Hi, we want to add a walking spider kit to the web shop: eight legs, battery driven, built at the kitchen table by kids of eight and up. It should walk straight ahead and switch on and off, with no remote and no steering. The builder gets a small screwdriver and no glue or solder. Plan for 100,000 a year. Kits like this mostly come back because they were put together wrong and the legs fight each other, or because something arrived bent. So it has to be hard to build wrong, easy to take apart and redo, and fit to survive a 1 m drop in its parcel.

It runs on one AA alkaline cell, IEC LR6: up to 14.5 mm across, 49.2 to 50.5 mm long, 1.5 V. The drive is rated at 0.9 W. Finished, it should stay within 180 mm long, 115 mm wide and 90 mm high while walking, and under 130 g with the cell in. I want at least 60 mm/s on a table, with feet that visibly lift, 8 mm or more in mid-step. Kids will grab a leg while it runs, and nothing may break when the drive stalls. They will also carry it by the top, so give them something to hold that takes a 10 N pull. It has to pass EN 71-1 and EN 62115. The battery must only come out with a tool, and whatever locks it in must stay with the toy.

On our side there's a moulding shop with its own toolroom, a press shop, turning and milling, wire forming, sheet work, plating, printing, and a bench for soldering and packing. We also have regular suppliers for motors, switches, fasteners, rubber, springs, bar stock, die castings and electronics.

The designer's answer:

**What the walk asks for**

With the cell in, I allow 110 g, or 1.1 N on the feet. The loads that size things are a leg held until the motor stalls, 10 N on the carrying point, and a parcel drop. The walk must be steady without steering, so four feet should stand at any moment, two on each side.

The leg mechanism comes first. A leg hung on a crank and one guide is the simplest, but its foot draws an oval. For an 11 mm lift the body then drops half of that, 5.5 mm, at every step. A Jansen leg runs flatter, but it has six moving links besides its crank, 48 for the spider. I take the Klann linkage: rod, leg and two rockers, 32 links in all. With a 5 mm crank, the foot's path is about 34 mm long and 11 mm high, and the middle of the body bobs by some 3 mm, though its ends dip by more.

Each crank should serve two legs. I put the crank gears between two plates, 5 mm apart, and let them run on wide hubs, 14.9 mm across, in round openings. Both faces of a gear are then free for a pin, and the two pins stand opposite each other. Four crank gears do the work of eight, at the price of more friction on a large journal. Two such cases, centred 30.5 mm from the middle, stand on either side of the body.

**From a small motor to four cranks**

A brushed 130-frame motor wound for 1.5 V gives 0.45 mN m at 0.6 A, which is the 0.9 W allowed. Stalled, it gives 2 mN m. On the steepest part of their path the feet lift the body by no more than 6 mm per radian of crank. The cranks turn at 0.8 of the cross shaft's speed, so lifting takes at most 1.1 N × 6 mm × 0.8 = 5.3 mN m at the shaft, before friction in the joints.

One worm stage of 85 to 1 would need a wheel 42 mm across on the cross shaft, which would cut through the deck and into the cell. Spur gears alone, at 2.5 to 1 a stage, would take five stages. A worm on 14 teeth with one spur stage of 29/12 makes 34 to 1, and at the same efficiency gives only 6 mN m. I add a second stage of 30/12, which makes 84.6 to 1. With grease I count on 0.4 efficiency: 0.45 × 84.6 × 0.4 = 15 mN m rated and 68 stalled. That leaves nearly a factor of three for the linkage.

At rated torque the motor turns at about 8,500 rpm, so the cranks turn at 80 rpm. Two steps of 34 mm a turn give 91 mm/s. The cell's sag brings this to about 70.

The worm is acetal and runs on a nylon wheel; the middle gear is acetal and the output gear nylon, so unlike plastics meet at every mesh in the gearbox. Its last stage has module 0.6 and is 4.4 mm wide, because it carries the most torque. The worm's lead angle is 5.7 degrees. With friction of 0.1 the friction angle is 6.1, so it holds the legs at rest, but only just.

The cross shaft is 2 mm square steel, so both pinions are driven without keys or screws. It is pinched to 2.7 by 1.45 mm on either side of the output gear. If one side takes the whole stall torque, those pinches see about 68 / 1.38 = 49 MPa in shear.

The motor stands with its flats upright, so the gearbox is only 17.6 mm wide between the cases. The tabs of the inner lower pivot pins pass it with 2.3 mm to spare.

**Joints that a child can make**

Thirty-two of the leg joints could be screws, but those work loose or get overtightened. I use bayonets instead: a 3 mm peg with two lugs passes a keyhole at one angle and is then turned. The walk never reaches that angle; at the elbow, for instance, the lugs stay at least 42 degrees away. Crank and lower pivot pins are pushed in on crush ribs and carry a finger tab, so they come out again.

Wrong timing is the fault that would bring kits back. Each crank gear has two dotted teeth, the pinion has dotted gaps, and the plates have pointers. One dotted tooth goes into a dotted gap, the other faces its pointer. The crank gears also have spare holes at a shorter radius, and a web half closes these so that no pin goes home. All four plates are alike, with a peg on one side and a socket opposite, so none can be picked up wrongly.

**Moulding it**

At 100,000 kits, and eight times that for each link, injection moulding is the obvious process for the plastic pieces. Body, plates, links and pins are tinted clear ABS, mostly 1.1 to 2 mm thick, with 0.6 to 1 degree of draft on most deep walls. Holes that grip or bear are parallel only for a short length. The underside of each bayonet lug would need a slide, so two small windows beside the peg let core pins reach it. The boots are moulded TPE, stretched over tapered toes. The shaft is sawn from drawn bar, and the battery contacts are coiled from 0.7 mm stainless wire. Motor, switch, axles and screws are bought.

**Cell, leads and cover**

The cell lies on the deck in a trough 14.7 mm wide. The minus spring rises 4 mm, which covers the range of cell lengths and leaves travel for tipping the cell in. The cover has a skirt that snaps over two catches on the trough, and a screw with a necked shank that stays in its lug. The carrying loop stands astride the trough, so the cover lifts about 4 mm and slides out beneath it.

Three leads join the spring, motor, 3 A switch and plus contact. They are soldered to motor and switch on our bench. The gearbox hood has slits open to its parting, and the deck has notches open to its edge, so nothing is threaded. The builder twists two bare ends onto the contacts. The contacts' eyes are bare too, and a wire across both would short the cell and make it hot enough to burn. So the cover has a guard that closes round the minus eye and reaches 1.4 mm below it, with a slot for the lead. The cover's screw holds it. The plus eye can stay bare, since the rest of the minus side lies under the cover or in the gearbox. The guard is open below, 3.5 mm above the deck; whether a thin wire can be worked in there is to be tested. No lead crosses a moving joint.

**Building and undoing**

We ship the gearbox greased and closed. The builder sets it under the deck, snaps the clip round it, screws in the switch, fits contacts, loop, cell and cover, and then builds the two cases. These slide onto the shaft and four barbed posts, with the crank pins on each case's right-hand face at the pointers. The brace snaps in underneath and the boots go on last. To redo the timing, unclip the brace and pull off a case.

**Check against the brief**

The model doesn't yet have the slip clutch called for below, and that holds up its release.

- Size: met. About 160 mm over the feet against 180, 99.8 mm over the pin tabs against 115, and 78 mm over the loop at rest, 81 at the top of a step, against 90.
- Mass: about 110 g against 130, an estimate; to be weighed.
- Cell and power: met. The trough is 14.7 mm wide for a cell of 14.5. Between the flattened contacts it has 53.9 − 1.4 = 52.5 mm for one 50.5 long, and the spring still presses one of 49.2 by 0.7 mm. The motor's 1.5 V × 0.6 A is the 0.9 W allowed.
- Speed: about 70 mm/s on paper against 60, with a fresh cell; slip and a half-used cell are to be tested.
- Straight walk, on and off: one shaft drives both sides through equal gears, so their strides match; how straight it runs on a table is to be tested. The slide switch starts and stops it.
- Foot lift: met, at about 11 mm in mid-step against 8. It falls to nothing where one foot takes over from the next.
- Held leg: 68 / 0.8 = 85 N mm at one crank gives some 5.3 N at the foot in mid-stroke. In the shin that is 5.3 × 26 / 7.3 = 19 MPa. Near the ends of the stroke the foot moves only some 4.9 mm per radian of crank, so the force can reach 85 / 4.9 = 17 N. Across the shin that makes 17 × 26 / 7.3 = 61 MPa, and ABS yields at some 40: not met. A slip clutch between the output gear and the cross shaft, set to 30 mN m, would cut it to 61 × 30 / 68 = 27 MPa; room for it has to be found in the gearbox. Both sums take the foot as moving across the shin. Where it turns back it moves along the shin instead, and a stiff hold can then bend it harder, so 30 mN m is only a first setting. To be tested near the ends of the stroke, along with heat: there is no fuse, and I estimate that a lasting stall warms the motor's cradle by 45 K.
- Carrying: 5 N on each leg of the loop, where I expect the ribs to hold at least 15 N. The crown sees at most 27 MPa. Pull-out is to be tested.
- Battery access: the cover needs a screwdriver, and the screw stays with it. Its open end lies over 45 mm from that one screw, with only two small catches between, so prising it up there is to be tested.
- Building: to be tested with children, as is the grip of the crush ribs after several rebuilds. The builder's three screws need only a small cross-head screwdriver, and nothing is left to glue or solder. Marks and like parts guard against the usual faults. Each leg has only one knee hole, because nothing would stop a builder from mixing it with a second one for a shorter stride. Two faults remain. A leg also fits turned over, with its foot bent the wrong way, so the building sheet must show how it lies. And the worm keeps the shaft from being turned by hand, so unless its flats happen to stand level, both cases must be turned off their pointers alike. Once the clutch is in, the builder can turn the shaft level first, with a loose pinion as a knob.
- Parcel drop, EN 71-1 and EN 62115: to be tested. The shaft stands 29 mm out of each side of the closed gearbox, so the pack needs a card insert, not drawn yet, that holds the gearbox by its shells and keeps both shaft ends clear of the walls.

One weak spot can't stay. Without the clutch, a hard shove on a foot goes into the leg and the gear teeth, because the worm won't turn back.

design.py (build123d, millimetres) builds the pieces and their assembly, and ends with product, the parts list, where each made piece names the folder of its shop programs. Its other words: bodies: what moves as one, the first standing still; joins: how the copies of a body hold; joints: a tree, each at 0 in the pose drawn; loops: pins that close a linkage; couples: gears, screws, belts and cables; cables: drawn only; order: each copy with the way it comes from, and how far; show: about six seconds of the product at work; yearly: how many are made in a year; spec: the ratings, loads, sizes and flows of such a product; drives: what moves each axis; balances: it walks, flies, swims or balances. Part 1 of 2:

FILE: design.py
import math

from build123d import *


# X runs along the body and Y across it; heights are taken from the cross shaft.

# Moulding and fits
DRAFT = 1
LEAST_DRAFT = 0.6  # on deep walls and in holes
PLAY = 0.25  # on the diameter of a link's pivot
JOURNAL_PLAY = 0.2  # on the diameter of a gear's hub
FLOAT = 0.1  # at each face of an eye; it keeps a foot within 5 mm of its plane
SLIP = 0.1  # of a piece that is laid or slid in
SHANK_PLAY = 0.05  # a pushed-in peg is clear of its hole
RIB_GRIP = 0.1  # and only the crests of its four crush ribs grip, with 15 to 30 N
RIB_CREST = 0.06
RIB_FLANK = 0.4
RIB_L = 4.6  # on a pin, from its tip
SEAT_L = 2.6  # parallel length of a hole that grips or bears
LEAD = 0.3  # lead-in chamfer
EYE_LEAD = 0.15  # of a keyhole, whose rim the lugs bear on
EDGE = 0.4  # edge radius
WALL = 1.2

# Klann linkage of one leg, x outward from the shaft
CRANK_X = 16.5
CRANK_R = 5
UPPER_PIVOT = (14.8, 14.5)
LOWER_PIVOT = (31, -9.5)
ROD_ELBOW = 17
ROD_KNEE = 36.8
LOWER_L = 17.2
UPPER_L = 27
THIGH = 19.3  # hip to knee

# Layers of a side case, from its middle plane outward
CASE_Y = 30.5
PLATE_IN = 2.5
PLATE_OUT = 4.5
LINK_T = 1.8
LEG_T = 2.6
BEAD_H = 0.3
BEAD_Z = PLATE_OUT + BEAD_H  # the links run on raised rings, clear of the plate
LINK_Z = BEAD_Z + FLOAT  # rod and upper rocker
LEG_Z = LINK_Z + LINK_T + FLOAT + LEG_T / 2
LOWER_Z = LEG_Z + LEG_T / 2 - LINK_T
BOSS_Z = LOWER_Z - FLOAT
LUG_Z = LEG_Z + LEG_T / 2 + FLOAT
UPPER_EYE_T = 2.1
PLATE_LUG_Z = LINK_Z + UPPER_EYE_T + FLOAT

# Bayonet pivots
PEG_D = 3
LUG_W = 1.7
LUG_REACH = 2.55
LUG_T = 1.3
WINDOW_D = 2.3  # lets the mould form the underside of a lug
WINDOW_R = 1.75
PLATE_LUG_ANGLE = 125
LEG_SLOT_ANGLE = 142

# Side plate
PLATE_BOTTOM = -15
PLATE_SADDLE = 17
PLATE_EAR = (15.6, 20.2)
PLATE_FLANK = (30.6, 5)
PLATE_HEEL_X = 36.6
EAR_R = 3.5
HEEL_R = 5.5
PLATE_RIM = 2.2
PLATE_RIB = 2
POCKET_DEPTH = 0.9
CRANK_RING_R = 10
PINION_RING_R = 6.6
PINION_GROOVE_R = (4.3, 5.4)
PINION_BEAD_R = (5.5, 6.4)
CRANK_BEAD_D = 17
POINTER = (26.8, 2, 0.3)  # timing mark on the inner face: x of its point, length and height
BOSS_RING_R = 5.4
NOTCH_RING_R = 3.6
SPOKE_ANGLE = 33
POST = (7.3, 12.2)
POST_D = 3.9
POST_NECK_D = 3.2  # the barbs of a post catch behind it
POST_LEDGE = 3.5
BOSS_D = 6.5
SPACER_D = 7.6
DOWEL_D = 5.1  # hollow pegs that pair two plates
DOWEL_L = 2.4
BRACE = (7.7, -12.5)
BRACE_D = 2.5
NOTCH_D = 2.7
NOTCH_SHIFT = (0.45, 0.7)  # the way in lies to one side of the seat, so the brace's pin springs past a lip
NOTCH_MOUTH = 4.2

# Side gears
SIDE_MODULE = 0.9
PINION_TEETH = 16
PINION_SHIFT = 0.35  # in modules
CRANK_TEETH = 20
SIDE_FACE = 2 * (PLATE_IN - FLOAT)
PRESSURE_ANGLE = 20
SIDE_TOOTH = (0.95, 0.16)  # addendum and thinning, in modules; a clipped gate on a tip clears the root
HUB_D = 14.9
HUB_BORE = 12.8
TUBE_D = 5.1
CENTRE_TUBE_D = 5.7
SHORT_CRANK_R = 4.2
SPARE_TUBE_Z = 3.4
SPARE_WEB = 1.3  # closes the inner part of a spare tube, so that no pin fits it
CENTRE_HOLE_D = 2.4
WEB_PAD = (1.8, 5.2, 0.3)  # diameter, radius of its place, and height
TIMING_DOT = (0.8, 0.3)  # diameter and depth
CRANK_DOT_R = 8.4
PINION_HUB_D = 4.8
PINION_HUB_Z = 5.8
PINION_RIM_BORE = 9.6
PINION_RIB = (0.9, 1.9)  # width and height
PINION_DOT_R = 5.6

# Links
EYE_D = 7.5
BIG_EYE_D = 9.2
ROD_W = 6.2
UPPER_W = 9.2
LOWER_W = 5
LOWER_EYE_T = 3.6
LOWER_SHANK_T = 3.3
NECK_R = 1.5
MARK = (2.6, 0.1)  # diameter and depth of the shallow rounds on the links
UPPER_MARKS_X = (6, 21)
ROD_MARKS_X = (6.5, 27)
LOWER_MARKS_X = (6.2, 10.5)

# Leg: hip at the origin, knee on +x
HIP_D = 8.6
HIP_ARC = (99, 277)
LEG_BACK = (30, 0.9)
LEG_BELLY = (30, -6.1)
LEG_BLADE_T = 1.5
LEG_RIB_W = 2.2
LEG_RING_D = 7
ANKLE = (54, -16.1)
FOOT_ANGLE = -40
TOE_D = (3.7, 2.5)  # inside the boot
TOE_L = 9
BOOT_D = (5.7, 4.2)
BOOT_L = 9.8
BOOT_STRETCH = 0.3

# Pins
JOURNAL_D = 4.3
CRANK_PIN_D = 3
CRANK_PIN_L = 7
CRANK_HEAD_D = 7.4
PIVOT_PIN_D = 3.4
PIVOT_PIN_L = 4.6
PIVOT_HEAD_D = 8.4
HEAD_T = 1.5
TAB_T = 2.3
TAB_H = 6.6
TAB_R = 2.5

# Cross shaft and brace
SHAFT_W = 2  # square bar
SHAFT_CORNER = 0.3
SHAFT_L = 76
SHAFT_POINT = 0.5
PINCH = (2.7, 1.45, 1.2)  # flattened at each end of the output gear's hub
BRACE_L = 72
BRACE_BAR_Y = 21  # a cross between two bars
BRACE_BAR = 2
BRACE_COLLAR_D = 4.2

# Motor, 130 frame; inside the gearbox
MOTOR_X = -30.2  # front face
MOTOR_D = 20.1
MOTOR_FLATS = 15.1
MOTOR_L = 25
MOTOR_NOSE = (6.15, 1.7)
MOTOR_TAIL = (10, 2.3)
MOTOR_BLOCK = (8.5, 1.4, 5)
MOTOR_TAB_Z = 6
MOTOR_TAB = (0.3, 1.8)
MOTOR_SHAFT_D = 2
MOTOR_SHAFT_L = 10
KNURL_L = 6
KNURL_TEETH = 8
KNURL_GRIP = 0.2
MOTOR_RPM = 11000
MOTOR_RATED = 0.00045  # N m
MOTOR_STALL = 0.002
MOTOR_VOLTS = 1.5
MOTOR_AMPS = 0.6  # at the rated torque

# Reduction 14 x 29/12 x 30/12 = 84.6, greased, at standard centres
MODULE = 0.5
OUTPUT_MODULE = 0.6  # 10 N on a foot bends the teeth of either spur stage with some 30 MPa
TOOTH = (1, 0.12)  # addendum and thinning, in modules
WHEEL_TOOTH = (0.95, 0.16)  # straight teeth that pass the worm's helix
WORM_D = 5
WORM_L = 9  # it ends clear of the middle gear's pinion, however far its thrust draws the rotor out
WORM_X = -27.5
WORM_GRIP = 0.02
WORM_THINNING = 0.16  # as much as the wheel's, so that backlash is left once the nylon has swollen
WORM_SEAM = (0.6, 0.04)  # width and depth of the flutes in which the mould's four seams lie
WHEEL_X = -21
WHEEL_TEETH = 14
WHEEL_PINION_TEETH = 12
MIDDLE_TEETH = 29
MIDDLE_PINION_TEETH = 12
OUTPUT_TEETH = 30
SHIFT = 0.3
WHEEL_FACE = (-2.5, 2.3)
MIDDLE_FACE = (3.3, 5.9)
OUTPUT_FACE = 4.4
OUTPUT_RIM_BORE = 13
OUTPUT_WEB = 2
OUTPUT_COLLAR = (6.6, 2.5)
OUTPUT_JOURNAL = (5, 6)
AXLE_D = 2
AXLE_L = 14
AXLE_FOOT = -6.5
AXLE_GRIP = 0.02
AXLE_PLAY = 0.1
END_PLAY = 0.15
EFFICIENCY = 0.4  # with grease, friction 0.1: worm 0.48, two spur meshes 0.92, bearings 0.9

# Gearbox shells; ahead of the motor they lie between the side cases
BOX_R = 11.3
BOX_W = 8.8
BOX_WALL = 1.1
BOX_END_X = 18
BOX_CORNER = 6
TAIL_D = 12.8
TAIL_X = -59.8
HOOD_L = 8.5
HOOD_H = 20.4
HOOD_W = 11.2
HOOD_R = 1.6
LEAD_SLIT = (-50.3, 1.2, 8.2)  # x, width and depth from the parting; out of line with the motor's tabs
LEAD_GRIPS_X = (-8, 8)  # pairs of pegs that hold the long lead clear of the shaft
LEAD_GRIP_Z = 4
LEAD_GRIP = (1.4, 2.2, 1)  # diameter and height of a peg, and the gap in a pair
BOX_SCREWS = [(-23, 7.2), (13.6, 0)]
BOX_PEGS_X = (-15, 9)
BOX_PEG_D = 2.5
BOX_PEG_L = 2
AXLE_BOSS_D = 4.4
AXLE_BOSS_LEAD = 0.35  # its nose bears inside the gates of the gears
SPIGOT_L = 1
SCREW_SEAT_Z = 2.5

# Clip that holds the gearbox under the deck
CLIP_X = -22
CLIP_W = 6
CLIP_T = 1.6
CLIP_SPLAY = 0.6
CLIP_KNEE = 2  # its arms lie on the gearbox up to here
CLIP_HOOK_H = 2.8
CLIP_PLAY = 0.2  # under its hooks
CLIP_LAND = 0.6
CLIP_TIP = 0.9
CLIP_R = 0.6
BARB = 0.5

# Tapping screws ST2.2 x 6.5
SCREW_D = 2.2
SCREW_L = 6.5
SCREW_HEAD = (4.2, 1.8)
PILOT_D = 1.7
CLEAR_D = 2.4
SCREW_BOSS_D = 4.5
COUNTERBORE_D = 4.7
SCREW_CUP_D = 6.9

# Captive screw of the cover, ST2.2 x 10: its thread cuts through the lug's floor once, and then hangs under it
CAPTIVE_L = 10
CAPTIVE_THREAD = 4.4
CAPTIVE_NECK_D = 1.6
CAPTIVE_HOLE_D = 1.8
CAPTIVE_PITCH = 0.8

# Body; the trough takes an IEC LR6 cell, up to 14.5 across and 49.2 to 50.5 long
DECK_TOP = 13
DECK = [(-50, 5.5, 5), (-29, 15, 30), (4, 15, 10), (12, 12.5, 10), (43.5, 12.5, 3)]  # x, half width, corner radius
TROUGH_X = (-22.2, 31.7)
TROUGH_W = 14.7
TROUGH_WALL = 1.35
TROUGH_TOP = 27.6
CELL_D = 14.3
CELL_L = 50.3
CELL_NUB = (5.1, 1.2)
CELL_Z = DECK_TOP + CELL_D / 2
CELL_TILT = 19
GUIDE_GAP = 1  # slot for a terminal
GUIDE_LEG = 4  # guides fill the trough's lower corners, outside the cell's section
FINGER_NOTCH = (17, 27, 18)  # ends and height of its floor, which bares the cell's flanks
FINGER_NOTCH_FLARE = 12
FINGER_NOTCH_R = 3
TROUGH_RIB = (9.2, 0.9, 0.4)  # x, width and height
TAIL_SLOT = 1.4
POST_L = 3.6
POST_SLIT = (1, 6.5)  # width, and length to its round root
POST_HEAD = (0.2, 0.6, 1.5)  # ends of a barb's back ramp, land and lead-in
POST_BARB = 0.37
POST_BARB_W = 1.5
POST_RUNOUT_R = 2  # the flats of the prongs run out into the stem
GUSSET_T = 1.4
GUSSET_Z = (14.8, 19.6)
LEAD_NOTCHES = [(-34.5, -11.8), (32.5, -11.6)]  # open to the deck's edge
LEAD_NOTCH_D = 3

# Battery cover
COVER_T = 1.1
COVER_RIM_Z = 22.3
COVER_SCREW = (-13.4, -12.4)
COVER_LUG_H = 3.5
COVER_LUG_BLEND = 1.5
COVER_BOSS_Z = COVER_RIM_Z + WALL - CAPTIVE_L + CAPTIVE_THREAD  # the lug's tube meets the body's boss here
COVER_LIFT = 4  # raised by 2.5 to 5.5, it slides out under the loop
CATCH_X = (2.7, 6.3)  # ends beside the gusset
WINDOW_X = (1.5, 8.7)
CATCH_BARB = 0.3
CATCH_Z = (23, 23.9, 25.4)  # foot, crest and top of a bead that ramps both ways
WINDOW_Z = (23.4, 24.8)
CATCH_BLADE = 1.4
GUARD = (8, 7.2, 16.5)  # round the eye of the minus contact: length, width and height of its rim
GUARD_LEAD = (-28.9, -4.4, 18.1)  # where the lead passes through its slot

# Carrying loop
LOOP_D = 2.8
LOOP_Y = (11.6, 9.3)
LOOP_JOG_Z = (33.5, 37.5)  # high enough for the cover to slide out under it
LOOP_TOP = 45.2
LOOP_R = 3.5
LOOP_SOCKET_D = (5.6, 4.4)
LOOP_SOCKET_Z = (12.2, 17.5)

# Slide switch, 3 A, lever down, screwed into a housing under the deck's tail
SWITCH_X = 38.6
SWITCH_Z = 0.9  # the face that its lever stands on
SWITCH_BODY = (6.9, 12.7, 7)
SWITCH_EARS = (23.4, 0.4)
SWITCH_HOLES_Y = 9.5
SWITCH_LEVER = (3, 4, 5)
SWITCH_TRAVEL = 4
SWITCH_PIN = (1.2, 0.5, 2.8)
SWITCH_PIN_PITCH = 4.7
SWITCH_WALL = 1.1
SWITCH_WELL = 2

# Coiled terminals
WIRE_D = 0.7
WIRE_EYE_R = 1.6
EYE_ANGLE = 290
WIRE_BEND_R = 1.3
CONE_COILS = (1.5, 2.4, 2.9, 3.4, 3.9)  # radii of the half turns
BASE_COIL = 4.9
FRAME_LEG = 7  # the wire ends in a square frame that fills the trough
TAIL_RISE = 1.3  # over the axis of the cell
TAIL_OUT = 4.3
PLUS_RISE = 0.8  # both are drawn free: the cell presses the plus coil flat,
MINUS_PRESS = 1.8  # and the minus coil by so much, with 5.3 N (2 N if it is the shortest); 2.2 mm of travel remain for tipping it in
CABLE_D = 1.2

SLOPE = math.tan(math.radians(DRAFT))
LEAST_SLOPE = math.tan(math.radians(LEAST_DRAFT))
BASE = (Align.CENTER, Align.CENTER, Align.MIN)


def polar(origin, length, angle):
    return origin[0] + length * math.cos(math.radians(angle)), origin[1] + length * math.sin(math.radians(angle))


def heading(a, b):
    return math.degrees(math.atan2(b[1] - a[1], b[0] - a[0]))


def apex(a, from_a, b, from_b):
    """The point at two distances from a and b, left of the line from a to b."""
    span = math.dist(a, b)
    return polar(a, from_a, heading(a, b) + math.degrees(math.acos((from_a**2 + span**2 - from_b**2) / (2 * from_a * span))))


def linkage(crank_angle):
    """Crank pin, elbow, knee and hip of one leg."""
    pin = polar((CRANK_X, 0), CRANK_R, crank_angle)
    elbow = apex(pin, ROD_ELBOW, LOWER_PIVOT, LOWER_L)
    knee = polar(pin, ROD_KNEE, heading(pin, elbow))
    return pin, elbow, knee, apex(UPPER_PIVOT, UPPER_L, knee, THIGH)


def ankle(crank_angle):
    """The top of the boot, and the way that it points."""
    knee, hip = linkage(crank_angle)[2:]
    lean = heading(hip, knee)
    return polar(hip, math.hypot(*ANKLE), lean + heading((0, 0), ANKLE)), lean + FOOT_ANGLE


def meshed(centre, teeth, angle, other, other_teeth):
    """The angle at which a gear at other meshes with this one."""
    line = heading(centre, other)
    return line + 180 + (180 - (angle - line) * teeth) / other_teeth


WHEEL = (WHEEL_X, -(WORM_D + MODULE * WHEEL_TEETH) / 2)
MIDDLE = apex(WHEEL, MODULE * (WHEEL_PINION_TEETH + MIDDLE_TEETH) / 2, (0, 0), OUTPUT_MODULE * (MIDDLE_PINION_TEETH + OUTPUT_TEETH) / 2)
MIDDLE_ANGLE = meshed((0, 0), OUTPUT_TEETH, 0, MIDDLE, MIDDLE_PINION_TEETH)
WHEEL_ANGLE = meshed(MIDDLE, MIDDLE_TEETH, MIDDLE_ANGLE, WHEEL, WHEEL_PINION_TEETH)
PINION_ANGLE = 180 / PINION_TEETH
RATIO = WHEEL_TEETH * MIDDLE_TEETH / WHEEL_PINION_TEETH * OUTPUT_TEETH / MIDDLE_PINION_TEETH
MOTOR_BACK_X = MOTOR_X - MOTOR_L
CRADLE_X = MOTOR_BACK_X - 2 * SLIP
MOTOR_TAB_X = MOTOR_BACK_X + MOTOR_BLOCK[2] / 2
CELL_X = TROUGH_X[1] - WIRE_D - CELL_L
MINUS_RISE = CELL_X - TROUGH_X[0] - WIRE_D + MINUS_PRESS
TROUGH_OUT = TROUGH_W / 2 + TROUGH_WALL
SWITCH_SEAT_Z = SWITCH_Z + SWITCH_EARS[1]
STANCE = ankle(180)
SHAFT_Z = BOOT_D[1] / 2 * abs(math.cos(math.radians(STANCE[1]))) - polar(STANCE[0], BOOT_L, STANCE[1])[1]


def turned(*outline):
    """A solid of revolution about Z through (radius, z) points."""
    with BuildPart() as solid:
        with BuildSketch(Plane.XZ):
            Polygon((0, outline[0][1]), *outline, (0, outline[-1][1]), align=None)
        revolve(axis=Axis.Z)
    return solid.part


def peg(d, root, tip, lead=LEAD, slope=SLOPE):
    """A round boss along Z, d across at its root, chamfered at its tip."""
    r = d / 2 - abs(tip - root) * slope
    return turned((d / 2, root), (r, tip - math.copysign(lead, tip - root)), (r - lead, tip))


def ribs(hole, root, tip, count=4, grip=RIB_GRIP):
    """Crush ribs along Z, larger by grip over their crests than the hole that they are pushed into."""
    with BuildPart() as crush:
        with BuildSketch(Plane.XY.offset(root)):
            with PolarLocations((hole + grip + RIB_CREST) / 2 - RIB_FLANK / math.sqrt(2), count):
                Rectangle(RIB_FLANK, RIB_FLANK, rotation=45)
        extrude(amount=tip - root)
        add(peg(hole + grip, root, tip, lead=LEAD + 2 * SLIP, slope=0), mode=Mode.INTERSECT)
    return crush.part


def ribbed_peg(hole, root, tip):
    """A peg along -Z that is clear of that hole but for its ribs."""
    return peg(hole - SHANK_PLAY, root, tip, slope=0) + ribs(hole, min(root, tip + RIB_L), tip)


def bore(d, mouth, floor, slope=0, through=False, lead=LEAD):
    """A hole along Z, d across at its floor, with a lead-in at each mouth."""
    step, r = math.copysign(lead, floor - mouth), d / 2 + abs(floor - mouth) * slope
    end = [(d / 2, floor - step), (d / 2 + lead, floor)] if through else [(d / 2, floor)]
    return turned((r + lead, mouth), (r, mouth + step), *end)


def dimple(size, face):
    """A shallow round, sunk into a face that looks toward +Z."""
    return peg(size[0], face, face - size[1], lead=size[1] / 2)


def seat(d, mouth, floor, length=SEAT_L):
    """A hole along Z that is parallel for a length at its floor, and drafted from there to its mouth."""
    way, r = math.copysign(1, floor - mouth), d / 2 + (abs(floor - mouth) - length) * LEAST_SLOPE
    return turned((r + LEAD, mouth), (r, mouth + way * LEAD), (d / 2, floor - way * length), (d / 2, floor))


def slab(x0, x1, width, root, tip, corner=0.0, y=0.0, taper=LEAST_DRAFT):
    """A drafted block along Z, with these sizes at its root."""
    with BuildPart() as block:
        with BuildSketch(Plane.XY.offset(root)) as plan:
            with Locations(((x0 + x1) / 2, y)):
                Rectangle(x1 - x0, width)
            if corner:
                fillet(plan.vertices(), corner)
        extrude(amount=tip - root)
        sides = [face for face in block.faces() if abs(face.normal_at().Z) < 0.5]
        draft(sides, Plane((0, 0, root), z_dir=(0, 0, tip - root)), taper)
    return block.part


def gear(module, teeth, shift=0.0, form=TOOTH):
    """An involute outline with round roots; a tooth points along X."""
    alpha, pitch, (addendum, thinning) = math.radians(PRESSURE_ANGLE), module * teeth / 2, form
    base, root, tip = pitch * math.cos(alpha), pitch + module * (shift - 1.25), pitch + module * (shift + addendum)
    foot = max(base, root + 0.3 * module)

    def flank(r, side, tooth):
        roll = math.acos(min(base / r, 1))
        half = (math.pi / 2 + 2 * shift * math.tan(alpha) - thinning) / teeth + math.tan(alpha) - alpha - math.tan(roll) + roll
        return polar((0, 0), r, tooth * 360 / teeth + side * math.degrees(half))

    with BuildSketch() as outline:
        with BuildLine():
            for k in range(teeth):
                ThreePointArc(*[flank(r, -1, k) for r in (foot, (foot + tip) / 2, tip)])
                Line(flank(tip, -1, k), flank(tip, 1, k))
                ThreePointArc(*[flank(r, 1, k) for r in (tip, (foot + tip) / 2, foot)])
                ThreePointArc(flank(foot, 1, k), polar((0, 0), root, (k + 0.5) * 360 / teeth), flank(foot, -1, k + 1))
        make_face()
    return outline.sketch


def square_bore(width, half_length):
    """The shaft's way through a hub, with a lead-in at both ends."""
    with BuildPart() as way:
        with BuildSketch():
            RectangleRounded(width, width, SHAFT_CORNER)
        extrude(amount=half_length, both=True)
        for side in (1, -1):
            add(turned((width / 2 - LEAD, side * (half_length - 1)), (width / 2 + 0.45, side * half_length)))
    return way.part


def keyhole(angle=0.0):
    with BuildSketch() as hole:
        Circle((PEG_D + PLAY) / 2)
        SlotOverall(2 * LUG_REACH + 2 * PLAY, LUG_W + 2 * PLAY, rotation=angle)
    return hole.sketch


def windows(bottom, lug_z):
    """The two openings under the lugs of a bayonet peg."""
    with BuildPart() as openings:
        with BuildSketch(Plane.XY.offset(bottom)):
            with Locations((WINDOW_R, 0), (-WINDOW_R, 0)):
                Circle(WINDOW_D / 2)
            Circle(PEG_D / 2, mode=Mode.SUBTRACT)
        extrude(amount=lug_z - bottom)
    return openings.part


def bayonet(root, lug_z):
    """A peg with two lugs along X."""
    with BuildPart() as stud:
        with BuildSketch(Plane.XY.offset(lug_z)):
            SlotOverall(2 * LUG_REACH, LUG_W)
        extrude(amount=LUG_T)
        chamfer(stud.edges().group_by(Axis.Z)[-1], LEAD)
        add(peg(PEG_D, root, lug_z + LUG_T + 0.1, slope=0))
    return stud.part


def both_ends(x, y):
    return Locations((x, y), (-x, y))


def plate_lugs():
    return Locations(*[Location((end * UPPER_PIVOT[0], UPPER_PIVOT[1]), end * PLATE_LUG_ANGLE) for end in (1, -1)])


def plate_outline():
    ear, heel = PLATE_EAR, (PLATE_HEEL_X, PLATE_BOTTOM)
    with BuildSketch() as outline:
        with BuildLine():
            ThreePointArc((-ear[0], ear[1]), (0, PLATE_SADDLE), ear)
            for end in (1, -1):
                ThreePointArc(*[(end * x, y) for x, y in (ear, PLATE_FLANK, heel)])
            Line(heel, (-heel[0], heel[1]))
        make_face()
        fillet(outline.vertices().group_by(Axis.Y)[-1], EAR_R)
        fillet(outline.vertices().group_by(Axis.Y)[0], HEEL_R)
    return outline.sketch


def plate_pockets():
    """The thin panels between the rim, the rings and the ribs of a side plate."""
    with BuildSketch() as panels:
        add(plate_outline())
        offset(amount=-PLATE_RIM)
        Circle(PINION_RING_R, mode=Mode.SUBTRACT)
        for centre, r in [((CRANK_X, 0), CRANK_RING_R), (POST, BOSS_RING_R), (UPPER_PIVOT, BOSS_RING_R), (LOWER_PIVOT, BOSS_RING_R), (BRACE, NOTCH_RING_R)]:
            with both_ends(*centre):
                Circle(r, mode=Mode.SUBTRACT)
        for angle in (SPOKE_ANGLE, *[heading((CRANK_X, 0), to) for to in (LOWER_PIVOT, BRACE)]):
            with Locations(Location((CRANK_X, 0), angle), Location((-CRANK_X, 0), 180 - angle)):
                Rectangle(CRANK_X, PLATE_RIB, align=(Align.MIN, Align.CENTER), mode=Mode.SUBTRACT)
        Circle(PINION_GROOVE_R[1])
        Circle(PINION_GROOVE_R[0], mode=Mode.SUBTRACT)
        Rectangle(2 * PINION_BEAD_R[0], PLATE_RIB, mode=Mode.SUBTRACT)
    return [face.fillet_2d(EDGE, face.vertices()) for face in panels.faces() if face.area > 10]


def make_side_plate():
    """Its outer face, with the pockets and the pivots, looks toward +Z."""
    thickness = PLATE_OUT - PLATE_IN
    with BuildPart() as plate:
        with BuildSketch(Plane.XY.offset(PLATE_IN)):
            add(plate_outline())
        extrude(amount=thickness)
        fillet(plate.edges().filter_by(Plane.XY), EDGE)
        with BuildSketch(Plane.XY.offset(PLATE_OUT - POCKET_DEPTH)):
            add(plate_pockets())
        extrude(amount=POCKET_DEPTH, mode=Mode.SUBTRACT)
        with BuildSketch(Plane.XY.offset(PLATE_IN)):  # notches that the brace snaps into
            with both_ends(*BRACE):
                Circle(NOTCH_D / 2)
            with both_ends(BRACE[0] - NOTCH_SHIFT[0], BRACE[1] - NOTCH_SHIFT[1]):
                Circle(NOTCH_D / 2)
                Rectangle(NOTCH_D, NOTCH_D, align=(Align.CENTER, Align.MAX))
            with both_ends(BRACE[0], PLATE_BOTTOM):
                Polygon((-NOTCH_MOUTH / 2, 0), (NOTCH_MOUTH / 2, 0), (0, BRACE[1] - PLATE_BOTTOM), align=None)
        extrude(amount=thickness, mode=Mode.SUBTRACT)
        add(peg(2 * PINION_BEAD_R[1], PLATE_OUT, BEAD_Z, lead=EYE_LEAD) - bore(2 * PINION_BEAD_R[0], BEAD_Z, PLATE_OUT, lead=EYE_LEAD))
        add(bore(PINION_HUB_D + JOURNAL_PLAY, PLATE_IN, PLATE_OUT), mode=Mode.SUBTRACT)
        with both_ends(CRANK_X, 0):
            add(peg(CRANK_BEAD_D, PLATE_OUT, BEAD_Z, lead=EYE_LEAD))
            add(bore(HUB_D + JOURNAL_PLAY, PLATE_IN, BEAD_Z), mode=Mode.SUBTRACT)
        with BuildSketch(Plane.XY.offset(PLATE_IN)):  # a dotted tooth of each crank gear faces one of these pointers when the case is in time
            with PolarLocations(POINTER[0], 2):
                Polygon((0, 0), (POINTER[1], -POINTER[1] / 2), (POINTER[1], POINTER[1] / 2), align=None)
        extrude(amount=-POINTER[2])
        for (x, y), hole, floor, side in ((POST, POST_D, POST_LEDGE, -1), (LOWER_PIVOT, PIVOT_PIN_D, PLATE_IN, 1)):
            with both_ends(x, y):
                add(peg(BOSS_D, PLATE_OUT, BOSS_Z))
                add(peg(SPACER_D, PLATE_IN, 0, lead=0.1))
                add(seat(hole, BOSS_Z, floor), mode=Mode.SUBTRACT)
            with Locations((side * x, y)):  # a peg here, and its socket opposite: all four plates are alike
                add(ribbed_peg(DOWEL_D, 0, -DOWEL_L))
            with Locations((-side * x, y)):
                add(bore(DOWEL_D, 0, PLATE_IN), mode=Mode.SUBTRACT)
        with both_ends(*POST):
            add(bore(POST_NECK_D, -DOWEL_L, POST_LEDGE, LEAST_SLOPE), mode=Mode.SUBTRACT)
        with Locations(LOWER_PIVOT):
            add(peg(POST_NECK_D, PLATE_IN, WALL - DOWEL_L), mode=Mode.SUBTRACT)
        with plate_lugs():
            add(peg(EYE_D, PLATE_OUT, BEAD_Z, lead=EYE_LEAD))
            add(bayonet(PLATE_OUT, PLATE_LUG_Z))
            add(windows(PLATE_IN, PLATE_LUG_Z), mode=Mode.SUBTRACT)
    return plate.part


def make_crank_gear():
    """Its hub is its journal; the tubes on X take a crank pin from each face, and the teeth in line with them are dotted."""
    floor = WALL / 2
    with BuildPart() as wheel:
        extrude(gear(SIDE_MODULE, CRANK_TEETH, form=SIDE_TOOTH), SIDE_FACE / 2, taper=DRAFT)
        add(peg(HUB_D, SIDE_FACE / 2, BEAD_Z, lead=0.2, slope=0))
        with BuildPart(mode=Mode.SUBTRACT):  # the hollow of the hub, round its five tubes
            add(peg(HUB_BORE, BEAD_Z, floor, lead=0.1))
            add(peg(CENTRE_TUBE_D, 0, SIDE_FACE / 2, lead=0.1), mode=Mode.SUBTRACT)
            with Locations((CRANK_R, 0), (-CRANK_R, 0)):
                add(peg(TUBE_D, 0, BEAD_Z + LEAD), mode=Mode.SUBTRACT)
            with Locations((0, SHORT_CRANK_R), (0, -SHORT_CRANK_R)):
                add(peg(TUBE_D, 0, SPARE_TUBE_Z, lead=0.1), mode=Mode.SUBTRACT)
        with PolarLocations(WEB_PAD[1], 4, 45):
            add(peg(WEB_PAD[0], floor, floor + WEB_PAD[2], lead=EYE_LEAD))
        with Locations((CRANK_R, 0), (-CRANK_R, 0)):
            add(seat(CRANK_PIN_D, BEAD_Z, 0, SEAT_L / 2), mode=Mode.SUBTRACT)
        with PolarLocations(SHORT_CRANK_R, 2, 90):
            add(seat(CRANK_PIN_D, SPARE_TUBE_Z, 0, SEAT_L / 2), mode=Mode.SUBTRACT)
            add(slab(-CRANK_PIN_D / 2 - LEAD, SPARE_WEB - CRANK_PIN_D / 2, CRANK_PIN_D + LEAD, 0, floor))
        add(bore(CENTRE_HOLE_D, SIDE_FACE / 2, 0), mode=Mode.SUBTRACT)
        with PolarLocations(CRANK_DOT_R, 2):
            add(dimple(TIMING_DOT, SIDE_FACE / 2), mode=Mode.SUBTRACT)
        mirror(about=Plane.XY)
    return wheel.part


def make_pinion():
    """Its ribs lie square to the bore's flats; the dotted gap at the end of one takes a dotted tooth of a crank gear."""
    with BuildPart() as pinion:
        extrude(gear(SIDE_MODULE, PINION_TEETH, PINION_SHIFT, SIDE_TOOTH), SIDE_FACE / 2, taper=DRAFT)
        add(peg(PINION_RIM_BORE, SIDE_FACE / 2, WALL / 2), mode=Mode.SUBTRACT)
        add(peg(PINION_HUB_D + 2 * PLATE_IN * LEAST_SLOPE, 0, PINION_HUB_Z, slope=LEAST_SLOPE))  # at size where it enters the plate
        with PolarLocations(0, 4, -PINION_ANGLE):
            add(slab(0, PINION_RIM_BORE / 2 + LEAD, PINION_RIB[0], 0, PINION_RIB[1]))
            with Locations((PINION_DOT_R, 0)):
                add(dimple(TIMING_DOT, SIDE_FACE / 2), mode=Mode.SUBTRACT)
        mirror(about=Plane.XY)
        add(square_bore(SHAFT_W + SLIP, PINION_HUB_Z), rotation=(0, 0, -PINION_ANGLE), mode=Mode.SUBTRACT)
    return pinion.part


def headed_pin(shank_d, shank_l, journal_l, head_d):
    """Along Z, its shoulder on z = 0; the finger tab is flat across Y."""
    top, lean = journal_l + HEAD_T, head_d * LEAST_SLOPE
    with BuildPart() as pin:
        add(ribbed_peg(shank_d, 0, -shank_l))
        add(turned((JOURNAL_D / 2, 0), (JOURNAL_D / 2, journal_l), (head_d / 2, journal_l + lean), (head_d / 2, top - LEAD), (head_d / 2 - LEAD, top - lean), (TAB_T / 2, top)))
        with BuildPart():
            with BuildSketch(Plane.XZ) as tab:
                with Locations((0, top - HEAD_T / 2)):
                    Rectangle(head_d - 2 * LEAD, TAB_H + HEAD_T / 2, align=(Align.CENTER, Align.MIN))
                fillet(tab.vertices().group_by(Axis.Y)[-1], TAB_R)
            blade = extrude(amount=TAB_T / 2, both=True)
            fillet(blade.edges().filter_by(Plane.XZ).filter_by_position(Axis.Z, top, top + TAB_H + 1), EDGE)
    return pin.part


def make_crank_pin():
    return headed_pin(CRANK_PIN_D, CRANK_PIN_L, BOSS_Z + FLOAT - BEAD_Z, CRANK_HEAD_D)


def make_pivot_pin():
    return headed_pin(PIVOT_PIN_D, PIVOT_PIN_L, LOWER_EYE_T + 2 * FLOAT, PIVOT_HEAD_D)


def make_upper_rocker():
    r = EYE_D / 2
    sweep_angle = math.degrees(2 * math.atan((UPPER_W - EYE_D) / UPPER_L))
    with BuildPart() as rocker:
        with BuildSketch():
            with BuildLine():
                inner = [polar((0, 0), r, side * (90 + sweep_angle)) for side in (1, -1)]
                outer = [polar((UPPER_L, 0), r, side * (90 - sweep_angle)) for side in (1, -1)]
                ThreePointArc(inner[0], (-r, 0), inner[1])
                ThreePointArc(outer[0], (UPPER_L + r, 0), outer[1])
                for a, b, side in zip(inner, outer, (1, -1)):
                    ThreePointArc(a, (UPPER_L / 2, side * UPPER_W / 2), b)
            make_face()
        extrude(amount=LINK_T)
        fillet(rocker.edges().filter_by(Plane.XY), EDGE)
        add(peg(EYE_D - 2 * EDGE - 0.1, LINK_T, UPPER_EYE_T, lead=0.1))
        extrude(keyhole(), UPPER_EYE_T, mode=Mode.SUBTRACT)
        add(bore(PEG_D + PLAY, 0, LINK_T, lead=EYE_LEAD), mode=Mode.SUBTRACT)
        with Locations(*[(x, 0) for x in UPPER_MARKS_X]):
            add(dimple(MARK, LINK_T), mode=Mode.SUBTRACT)
        with Locations((UPPER_L, 0)):
            add(bayonet(LINK_T, LUG_Z - LINK_Z))
            add(windows(0, LUG_Z - LINK_Z), mode=Mode.SUBTRACT)
    return rocker.part


def make_rod():
    """Crank eye at the origin; elbow and knee pegs along X."""
    with BuildPart() as rod:
        with BuildSketch() as plan:
            Circle(BIG_EYE_D / 2)
            Rectangle(ROD_KNEE, ROD_W, align=(Align.MIN, Align.CENTER))
            with Locations((ROD_KNEE, 0)):
                Circle(EYE_D / 2)
            fillet([v for v in plan.vertices() if abs(v.Y) > 1], NECK_R)
        extrude(amount=LINK_T)
        fillet(rod.edges().filter_by(Plane.XY), EDGE)
        add(peg(BIG_EYE_D - 2 * EDGE - 0.1, LINK_T, BOSS_Z - LINK_Z))
        add(bore(JOURNAL_D + PLAY, BOSS_Z - LINK_Z, 0), mode=Mode.SUBTRACT)
        with Locations(*[(x, 0) for x in ROD_MARKS_X]):
            add(dimple(MARK, LINK_T), mode=Mode.SUBTRACT)
        with Locations((ROD_ELBOW, 0)):
            add(peg(ROD_W - 2 * EDGE - 0.1, LINK_T, BOSS_Z - LINK_Z, lead=0.1))
        with Locations((ROD_ELBOW, 0), (ROD_KNEE, 0)):
            add(bayonet(LINK_T, LUG_Z - LINK_Z))
            add(windows(0, LUG_Z - LINK_Z), mode=Mode.SUBTRACT)
    return rod.part


def make_lower_rocker():
    with BuildPart() as rocker:
        with BuildSketch() as plan:
            Circle(BIG_EYE_D / 2)
            Rectangle(LOWER_L, LOWER_W, align=(Align.MIN, Align.CENTER))
            with Locations((LOWER_L, 0)):
                Circle(EYE_D / 2)
            fillet([v for v in plan.vertices() if abs(v.Y) > 1], NECK_R)
        extrude(amount=LINK_T)
        fillet(rocker.edges().filter_by(Plane.XY), EDGE)
        add(slab(0, LOWER_L - EYE_D / 2, LOWER_W, LINK_T / 2, LOWER_SHANK_T, EDGE, taper=DRAFT))
        add(peg(BIG_EYE_D - 2 * EDGE - 0.1, LINK_T, LOWER_EYE_T))
        add(bore(JOURNAL_D + PLAY, LOWER_EYE_T, 0), mode=Mode.SUBTRACT)
        with BuildSketch():
            with Locations((LOWER_L, 0)):
                add(keyhole())
        extrude(amount=LINK_T, mode=Mode.SUBTRACT)
        with Locations((LOWER_L, 0)):
            add(bore(PEG_D + PLAY, 0, LINK_T, lead=EYE_LEAD), mode=Mode.SUBTRACT)
        with Locations(*[(x, 0) for x in LOWER_MARKS_X]):
            add(dimple(MARK, LOWER_SHANK_T), mode=Mode.SUBTRACT)
    return rocker.part


def leg_band(half_at_hip, back, belly, half_at_ankle):
    """A sickle from the hip to the ankle."""
    ends = [polar(ANKLE, half_at_ankle, FOOT_ANGLE + side * 90) for side in (1, -1)]
    with BuildSketch() as band:
        with BuildLine():
            top, bottom = [polar((0, 0), half_at_hip, angle) for angle in HIP_ARC]
            ThreePointArc(top, back, ends[0])
            Line(*ends)
            ThreePointArc(ends[1], belly, bottom)
            ThreePointArc(bottom, (-half_at_hip, 0), top)
        make_face()
    return band.sketch


def make_leg():
    """A ribbed blade with a keyhole at the hip and one at the knee."""
    spine = (LEG_BACK[1] + LEG_BELLY[1]) / 2
    holes = [(0, 0), (THIGH, 0)]
    with BuildPart() as leg:
        extrude(leg_band(HIP_D / 2, LEG_BACK, LEG_BELLY, TOE_D[0] / 2 - 0.2), LEG_BLADE_T / 2)
        fillet(leg.edges().group_by(Axis.Z)[-1].filter_by(GeomType.CIRCLE), LEAD)
        with BuildPart() as rib:
            extrude(leg_band(LEG_RIB_W / 2, (LEG_BACK[0], spine + LEG_RIB_W / 2), (LEG_BACK[0], spine - LEG_RIB_W / 2), LEG_RIB_W / 2 - 0.2), LEG_T / 2 - 0.1)
            fillet(rib.edges().group_by(Axis.Z)[-1].filter_by(GeomType.CIRCLE), LEAD)
        with Locations(*holes):
            add(peg(LEG_RING_D, 0, LEG_T / 2, lead=0.15, slope=0))
            add(bore(PEG_D + PLAY, LEG_T / 2, 0, lead=EYE_LEAD), mode=Mode.SUBTRACT)
        with BuildSketch():
            with Locations(*holes):
                add(keyhole(LEG_SLOT_ANGLE))
        extrude(amount=LEG_T / 2, mode=Mode.SUBTRACT)
        mirror(about=Plane.XY)
        with Locations(Plane(ANKLE, x_dir=(0, 0, 1), z_dir=polar((0, 0), 1, FOOT_ANGLE))):  # round toe inside the boot
            add(turned((TOE_D[0] / 2 - 0.1, -0.2), (TOE_D[0] / 2, 0), (TOE_D[1] / 2, TOE_L - EDGE), (TOE_D[1] / 2 - EDGE, TOE_L)))
    return leg.part


def boot_bore():
    mouth, narrowing = TOE_D[0] - BOOT_STRETCH, (TOE_D[0] - TOE_D[1]) * BOOT_L / (TOE_L - EDGE)
    return turned((mouth / 2, 0), ((mouth - narrowing) / 2, BOOT_L))


def make_boot():
    with BuildPart() as boot:
        Cone(BOOT_D[0] / 2, BOOT_D[1] / 2, BOOT_L, align=BASE)
        add(boot_bore(), mode=Mode.SUBTRACT)
    return boot.part


def make_brace():
    x, collar = BRACE[0], PLATE_IN - END_PLAY
    with BuildPart() as brace:
        with BuildSketch():
            for side in (1, -1):
                SlotCenterToCenter(2 * math.hypot(x, BRACE_BAR_Y), BRACE_BAR, rotation=heading((0, 0), (side * x, BRACE_BAR_Y)))
                with Locations((0, side * BRACE_BAR_Y)):
                    Rectangle(2 * x, BRACE_BAR)
        extrude(amount=BRACE_BAR / 2 - 0.1, both=True)
        with Locations(*[Plane((end * x, 0, 0), x_dir=(1, 0, 0), z_dir=(0, side, 0)) for end in (1, -1) for side in (1, -1)]):
            add(peg(BRACE_D, BRACE_BAR_Y, BRACE_L / 2, lead=0.6, slope=0))
            add(peg(BRACE_D, BRACE_BAR_Y, BRACE_BAR_Y - BRACE_BAR, lead=0.6, slope=0))
            for side in (1, -1):  # collars between the plates tie the foot of one case to the other
                add(peg(BRACE_COLLAR_D, CASE_Y + side * (collar - WALL), CASE_Y + side * collar, slope=0))
    return brace.part


def shaft_blank():
    half, r = SHAFT_L / 2, SHAFT_W * math.sqrt(2) / 2
    with BuildPart() as shaft:
        with BuildSketch():
            RectangleRounded(SHAFT_W, SHAFT_W, SHAFT_CORNER)
        extrude(amount=half, both=True)
        add(turned((r - SHAFT_POINT, -half), (r, SHAFT_POINT - half), (r, half - SHAFT_POINT), (r - SHAFT_POINT, half)), mode=Mode.INTERSECT)
    return shaft.part


def make_shaft():
    with BuildPart() as shaft:
        add(shaft_blank())
        with Locations(*[(0, 0, side * (OUTPUT_JOURNAL[1] + PINCH[2] / 2)) for side in (1, -1)]):
            Box(SHAFT_W, SHAFT_W, PINCH[2], mode=Mode.SUBTRACT)
            Box(*PINCH)
    return shaft.part


def make_worm():
    """Right-handed, one start; its groove crosses +X over the wheel's middle. Four jaws mould it, with their seams sunk below the flanks."""
    lead, root, top = math.pi * MODULE, WORM_D / 2 - 1.2 * MODULE, WORM_D / 2 + 1.2 * MODULE
    half = [lead / 4 + WORM_THINNING * MODULE / 2 + (r - WORM_D / 2) * math.tan(math.radians(PRESSURE_ANGLE)) for r in (root, top)]
    with BuildPart() as groove:
        with BuildLine():
            path = Helix(lead, lead, WORM_D / 2)
        with BuildSketch(Plane.XZ):
            Polygon((root, -half[0]), (top, -half[1]), (top, half[1]), (root, half[0]), align=None)
        sweep(path=path, is_frenet=True)
    with BuildPart() as flute:
        width, depth = WORM_SEAM
        for r, h in zip((root, top), half):
            rise = width * lead / (2 * math.pi * r)
            with BuildSketch(Plane.YZ.offset(r + math.copysign(depth, r - WORM_D / 2))):
                flank = [(-width, h - depth - rise), (0, h + depth), (width, h - depth + rise)]
                Polygon(*[(-y, -z) for y, z in reversed(flank)], *reversed(flank), align=None)
        loft(ruled=True)
    first = (WHEEL_X - WORM_X) % lead - 2 * lead
    with BuildPart() as worm:
        Cylinder(WORM_D / 2 + MODULE, WORM_L, align=BASE, rotation=(0, 0, 20))
        for k in range(math.ceil(WORM_L / lead) + 3):
            with Locations((0, 0, first + k * lead)):
                add(groove.part, mode=Mode.SUBTRACT)
                with Locations(*[Location((0, 0, lead * angle / 360), angle) for angle in range(45, 360, 90)]):
                    add(flute.part, mode=Mode.SUBTRACT)
        add(bore(MOTOR_SHAFT_D - WORM_GRIP, 0, WORM_L), mode=Mode.SUBTRACT)
    return worm.part


def compound_gear(low, high, step):
    """Two outlines in one wheel, loose on an axle; they meet at z = step."""
    with BuildPart() as wheels:
        for outline, end in ((low, WHEEL_FACE[0]), (high, MIDDLE_FACE[1])):
            with BuildSketch(Plane.XY.offset(step)):
                add(outline)
            extrude(amount=end - step)
        add(bore(AXLE_D + AXLE_PLAY, WHEEL_FACE[0], MIDDLE_FACE[1], through=True, lead=0.2), mode=Mode.SUBTRACT)
    return wheels.part


def make_worm_wheel():
    return compound_gear(gear(MODULE, WHEEL_TEETH, form=WHEEL_TOOTH), gear(MODULE, WHEEL_PINION_TEETH, SHIFT), WHEEL_FACE[1])


def make_middle_gear():
    return compound_gear(gear(OUTPUT_MODULE, MIDDLE_PINION_TEETH, SHIFT), gear(MODULE, MIDDLE_TEETH, -SHIFT), MIDDLE_FACE[0])


def make_output_gear():
    """Its journals taper as their bores in the shells do, so the play is the same all along."""
    with BuildPart() as wheel:
        extrude(gear(OUTPUT_MODULE, OUTPUT_TEETH, -SHIFT), OUTPUT_FACE / 2, both=True)
        for side in (1, -1):
            add(peg(OUTPUT_RIM_BORE, side * OUTPUT_FACE / 2, side * OUTPUT_WEB / 2), mode=Mode.SUBTRACT)
            add(peg(OUTPUT_COLLAR[0], 0, side * OUTPUT_COLLAR[1], lead=0.1))
            add(peg(OUTPUT_JOURNAL[0], 0, side * OUTPUT_JOURNAL[1], lead=0.2, slope=LEAST_SLOPE))
        add(square_bore(SHAFT_W + SLIP / 2, OUTPUT_JOURNAL[1]), mode=Mode.SUBTRACT)
    return wheel.part


def barrel(r, x0, x1, height):
    """Half a drum along X, flattened at that height, with drafted ends."""
    with BuildPart() as drum:
        add(slab(x0, x1, 2 * r + 2, 0, height))
        with Locations(((x0 + x1) / 2, 0)):
            Cylinder(r, x1 - x0 + 2, rotation=(0, 90, 0), mode=Mode.INTERSECT)
    return drum.part


def chamber(inset):
    """The gear chamber of a shell, or the room so far inside it."""
    start = MOTOR_X + SLIP + inset
    with BuildPart() as box:
        with BuildSketch() as plan:
            with Locations((start, 0)):
                Rectangle(BOX_END_X - inset - start, 2 * (BOX_R - inset), align=(Align.MIN, Align.CENTER))
            fillet(plan.vertices().group_by(Axis.X)[-1], BOX_CORNER - inset)
        extrude(amount=BOX_W - inset, taper=LEAST_DRAFT)
        if not inset:
            fillet(box.faces().sort_by(Axis.Z)[-1].edges().filter_by_position(Axis.X, start + 1, BOX_END_X), 1)
    return box.part


def hood(inset):
    return slab(CRADLE_X - WALL + inset, CRADLE_X - WALL + HOOD_L - inset, HOOD_H - 2 * inset, 0, HOOD_W - inset, HOOD_R - inset)


def lead_slits():
    """Open to the parting, so that the hood closes over a motor that has its leads on."""
    x, width, depth = LEAD_SLIT
    with BuildPart() as slits:
        with BuildSketch(Plane.XZ):
            with Locations((x, 0)):
                Trapezoid(width + 2 * depth * SLOPE, depth, 90 - DRAFT, align=(Align.CENTER, Align.MIN))
        extrude(amount=BOX_R + 1, both=True)
    return slits.part


def shell_room(with_hood):
    """The gear chamber, the motor's cradle and the seats of the body's pegs."""
    with BuildPart() as room:
        add(chamber(BOX_WALL))
        add(barrel((MOTOR_D + SLIP) / 2, CRADLE_X, MOTOR_X + SLIP, (MOTOR_FLATS + SLIP) / 2))
        add(barrel((MOTOR_TAIL[0] + SLIP) / 2, TAIL_X + WALL, CRADLE_X + 1, TAIL_D))
        add(barrel((MOTOR_NOSE[0] + SLIP) / 2, MOTOR_X - 1, MOTOR_X + 2 * WALL, TAIL_D))
        for x in BOX_PEGS_X:
            with Locations(Location((x, BOX_R), 90)):
                add(barrel((BOX_PEG_D + SLIP) / 2, -BOX_PEG_L, 0.5, BOX_PEG_D))
        if with_hood:
            add(hood(WALL))
    return room.part

def shell(with_hood):
    """What both gearbox shells share: open toward -Z, Y upward."""
    with BuildPart() as half:
        add(chamber(0))
        add(barrel(BOX_R - 0.05, CRADLE_X - WALL, MOTOR_X + 1, BOX_W))
        add(barrel(TAIL_D / 2, TAIL_X, CRADLE_X, TAIL_D))
        if with_hood:
            add(hood(0))
        add(shell_room(with_hood), mode=Mode.SUBTRACT)
        bearing = OUTPUT_COLLAR[1] + END_PLAY
        add(peg(OUTPUT_JOURNAL[0] + 2 * WALL + JOURNAL_PLAY, BOX_W - 1, bearing, lead=0.1))
        add(bore(OUTPUT_JOURNAL[0] + JOURNAL_PLAY - 2 * BOX_W * LEAST_SLOPE, bearing, BOX_W, LEAST_SLOPE), mode=Mode.SUBTRACT)
        thrust = (MIDDLE_FACE[1] if with_hood else -WHEEL_FACE[0]) + END_PLAY
        with Locations(WHEEL, MIDDLE):  # the axles are shut in between blind seats; those of the plain shell hold them for assembly
            add(peg(AXLE_BOSS_D, BOX_W - 1, thrust, lead=AXLE_BOSS_LEAD))
            add(bore(AXLE_D + 0.05, thrust, AXLE_FOOT + AXLE_L + END_PLAY) if with_hood else seat(AXLE_D - AXLE_GRIP, thrust, -AXLE_FOOT), mode=Mode.SUBTRACT)
    return half.part


def screw_seats():
    with BuildPart() as seats:
        with Locations(*BOX_SCREWS):
            add(bore(COUNTERBORE_D, BOX_W, SCREW_SEAT_Z, SLOPE))
    return seats.part


def make_hood_shell():
    with BuildPart() as half:
        add(shell(True))
        add(lead_slits(), mode=Mode.SUBTRACT)
        with Locations(*[(x, LEAD_GRIP_Z + side * (LEAD_GRIP[0] + LEAD_GRIP[2]) / 2) for x in LEAD_GRIPS_X for side in (1, -1)]):
            add(peg(LEAD_GRIP[0], BOX_W, BOX_W + LEAD_GRIP[1]))
        with Locations(*BOX_SCREWS):
            add(peg(SCREW_CUP_D, BOX_W - 1, 0, lead=0.1))
            add(bore(SCREW_BOSS_D + SLIP, 0, SPIGOT_L), mode=Mode.SUBTRACT)
            Cylinder(CLEAR_D / 2, BOX_W, align=BASE, mode=Mode.SUBTRACT)
        add(screw_seats(), mode=Mode.SUBTRACT)
    return half.part


def make_plain_shell():
    with BuildPart() as half:
        add(mirror(shell(False), Plane.XY, mode=Mode.PRIVATE))
        with Locations(*[Location(centre, angle) for centre, angle in zip(BOX_SCREWS, (90, 0))]):
            add(peg(SCREW_BOSS_D + 0.15, 1 - BOX_W, SPIGOT_L))
            add(slab(0, SCREW_CUP_D / 2, WALL, 1 - BOX_W, -SPIGOT_L))  # rib to the wall
            add(bore(PILOT_D, SPIGOT_L, -SCREW_L, LEAST_SLOPE), mode=Mode.SUBTRACT)
    return half.part


def make_clip():
    """A stirrup round the gearbox; X of the piece lies across the body."""
    top = BOX_W + CLIP_SPLAY
    barb, ledge = top + CLIP_T + SLIP + BARB, DECK_TOP + CLIP_PLAY
    with BuildPart() as clip:
        with BuildSketch() as side:
            hook = [(barb, ledge), (barb, ledge + CLIP_LAND), (top + CLIP_TIP, ledge + CLIP_HOOK_H), (top, ledge + CLIP_HOOK_H)]
            right = [(BOX_W + CLIP_T, -BOX_R - CLIP_T), (BOX_W + CLIP_T, CLIP_KNEE), (top + CLIP_T, ledge), *hook, (top, ledge), (BOX_W, CLIP_KNEE), (BOX_W, -BOX_R)]
            Polygon(*right, *[(-x, y) for x, y in reversed(right)], align=None)
            fillet(side.vertices().group_by(Axis.Y)[1], CLIP_R)
            fillet(side.vertices().group_by(Axis.Y)[0], CLIP_R + CLIP_T)
        extrude(amount=CLIP_W / 2, taper=LEAST_DRAFT)
        mirror(about=Plane.XY)
    return clip.part


def catch_shafts():
    """The ways through the deck by which the mould reaches the undersides of the catches."""
    with BuildPart() as shafts:
        for side in (1, -1):
            add(slab(CATCH_X[0] - 0.2, CATCH_X[1] + 0.2, CATCH_BLADE, BOX_R, CATCH_Z[1], y=side * (TROUGH_OUT - LEAD + CATCH_BLADE / 2)))
    return shafts.part


def split_post():
    """Along Z from the middle plane of the body, a slip fit in both plates of a case; a firm pull frees its two barbs."""
    stem, step, ledge = (POST_NECK_D - SLIP) / 2, CASE_Y - BOSS_Z + POST_L, CASE_Y + POST_LEDGE
    ramp, land, tip = [ledge + z for z in POST_HEAD]
    with BuildPart() as post:
        add(turned((stem, step), (stem, ledge), (stem + POST_BARB, ramp), (stem + POST_BARB, land), (stem - LEAD, tip)))
        with BuildSketch(Plane.XZ):
            with Locations((0, tip)):
                SlotOverall(2 * POST_SLIT[1], POST_SLIT[0], rotation=90)
        extrude(amount=POST_D, both=True, mode=Mode.SUBTRACT)
        with BuildSketch(Plane.YZ):
            with both_ends(POST_BARB_W / 2 + POST_RUNOUT_R, tip):
                SlotOverall(2 * POST_SLIT[1], 2 * POST_RUNOUT_R, rotation=90)
        extrude(amount=POST_D, both=True, mode=Mode.SUBTRACT)
        add(peg(POST_D - SLIP, DECK[-1][1] - 1, step, slope=0))
    return post.part


def finger_notches():
    x0, x1, floor = FINGER_NOTCH
    top = TROUGH_TOP + 1
    flare = (top - floor) * math.tan(math.radians(FINGER_NOTCH_FLARE))
    with BuildPart() as notches:
        with BuildSketch(Plane.XZ) as side:
            Polygon((x0, floor), (x1, floor), (x1 + flare, top), (x0 - flare, top), align=None)
            fillet(side.vertices().group_by(Axis.Y)[0], FINGER_NOTCH_R)
        extrude(amount=TROUGH_OUT + 1, both=True)
    return notches.part


def terminal_guides(x):
    """Two corner blocks that hold the foot of a terminal's frame against the end of the trough."""
    corner, reach = TROUGH_W / 2 + EDGE, GUIDE_LEG + EDGE
    with BuildPart() as guides:
        with BuildSketch(Plane.YZ.offset(x)):
            for side in (1, -1):
                Polygon(*[(side * y, z) for y, z in ((corner - reach, DECK_TOP), (corner, DECK_TOP), (corner, DECK_TOP + reach))][::side], align=None)
        extrude(amount=WALL, both=True)
        add(slab(x - WALL / 2, x + WALL / 2, 2 * TROUGH_OUT, DECK_TOP, TROUGH_TOP), mode=Mode.INTERSECT)
    return guides.part


def switch_housing():
    """A wall round three sides of the switch, between two screw bosses; the leads come in by the open side."""
    half, width = SWITCH_BODY[0] / 2, SWITCH_BODY[1] + 2 * SLIP
    with BuildPart() as housing:
        add(slab(-half, half + SLIP + SWITCH_WALL + SLIP, width + 2 * (SWITCH_WALL + SLIP), BOX_R, SWITCH_SEAT_Z, EDGE))
        add(slab(-half - 1, half + SLIP, width, BOX_R, SWITCH_SEAT_Z, taper=-LEAST_DRAFT), mode=Mode.SUBTRACT)
        with Locations((0, SWITCH_HOLES_Y), (0, -SWITCH_HOLES_Y)):
            add(peg(SCREW_BOSS_D + 2 * SLIP, BOX_R, SWITCH_SEAT_Z, lead=0.1, slope=LEAST_SLOPE))
    return housing.part
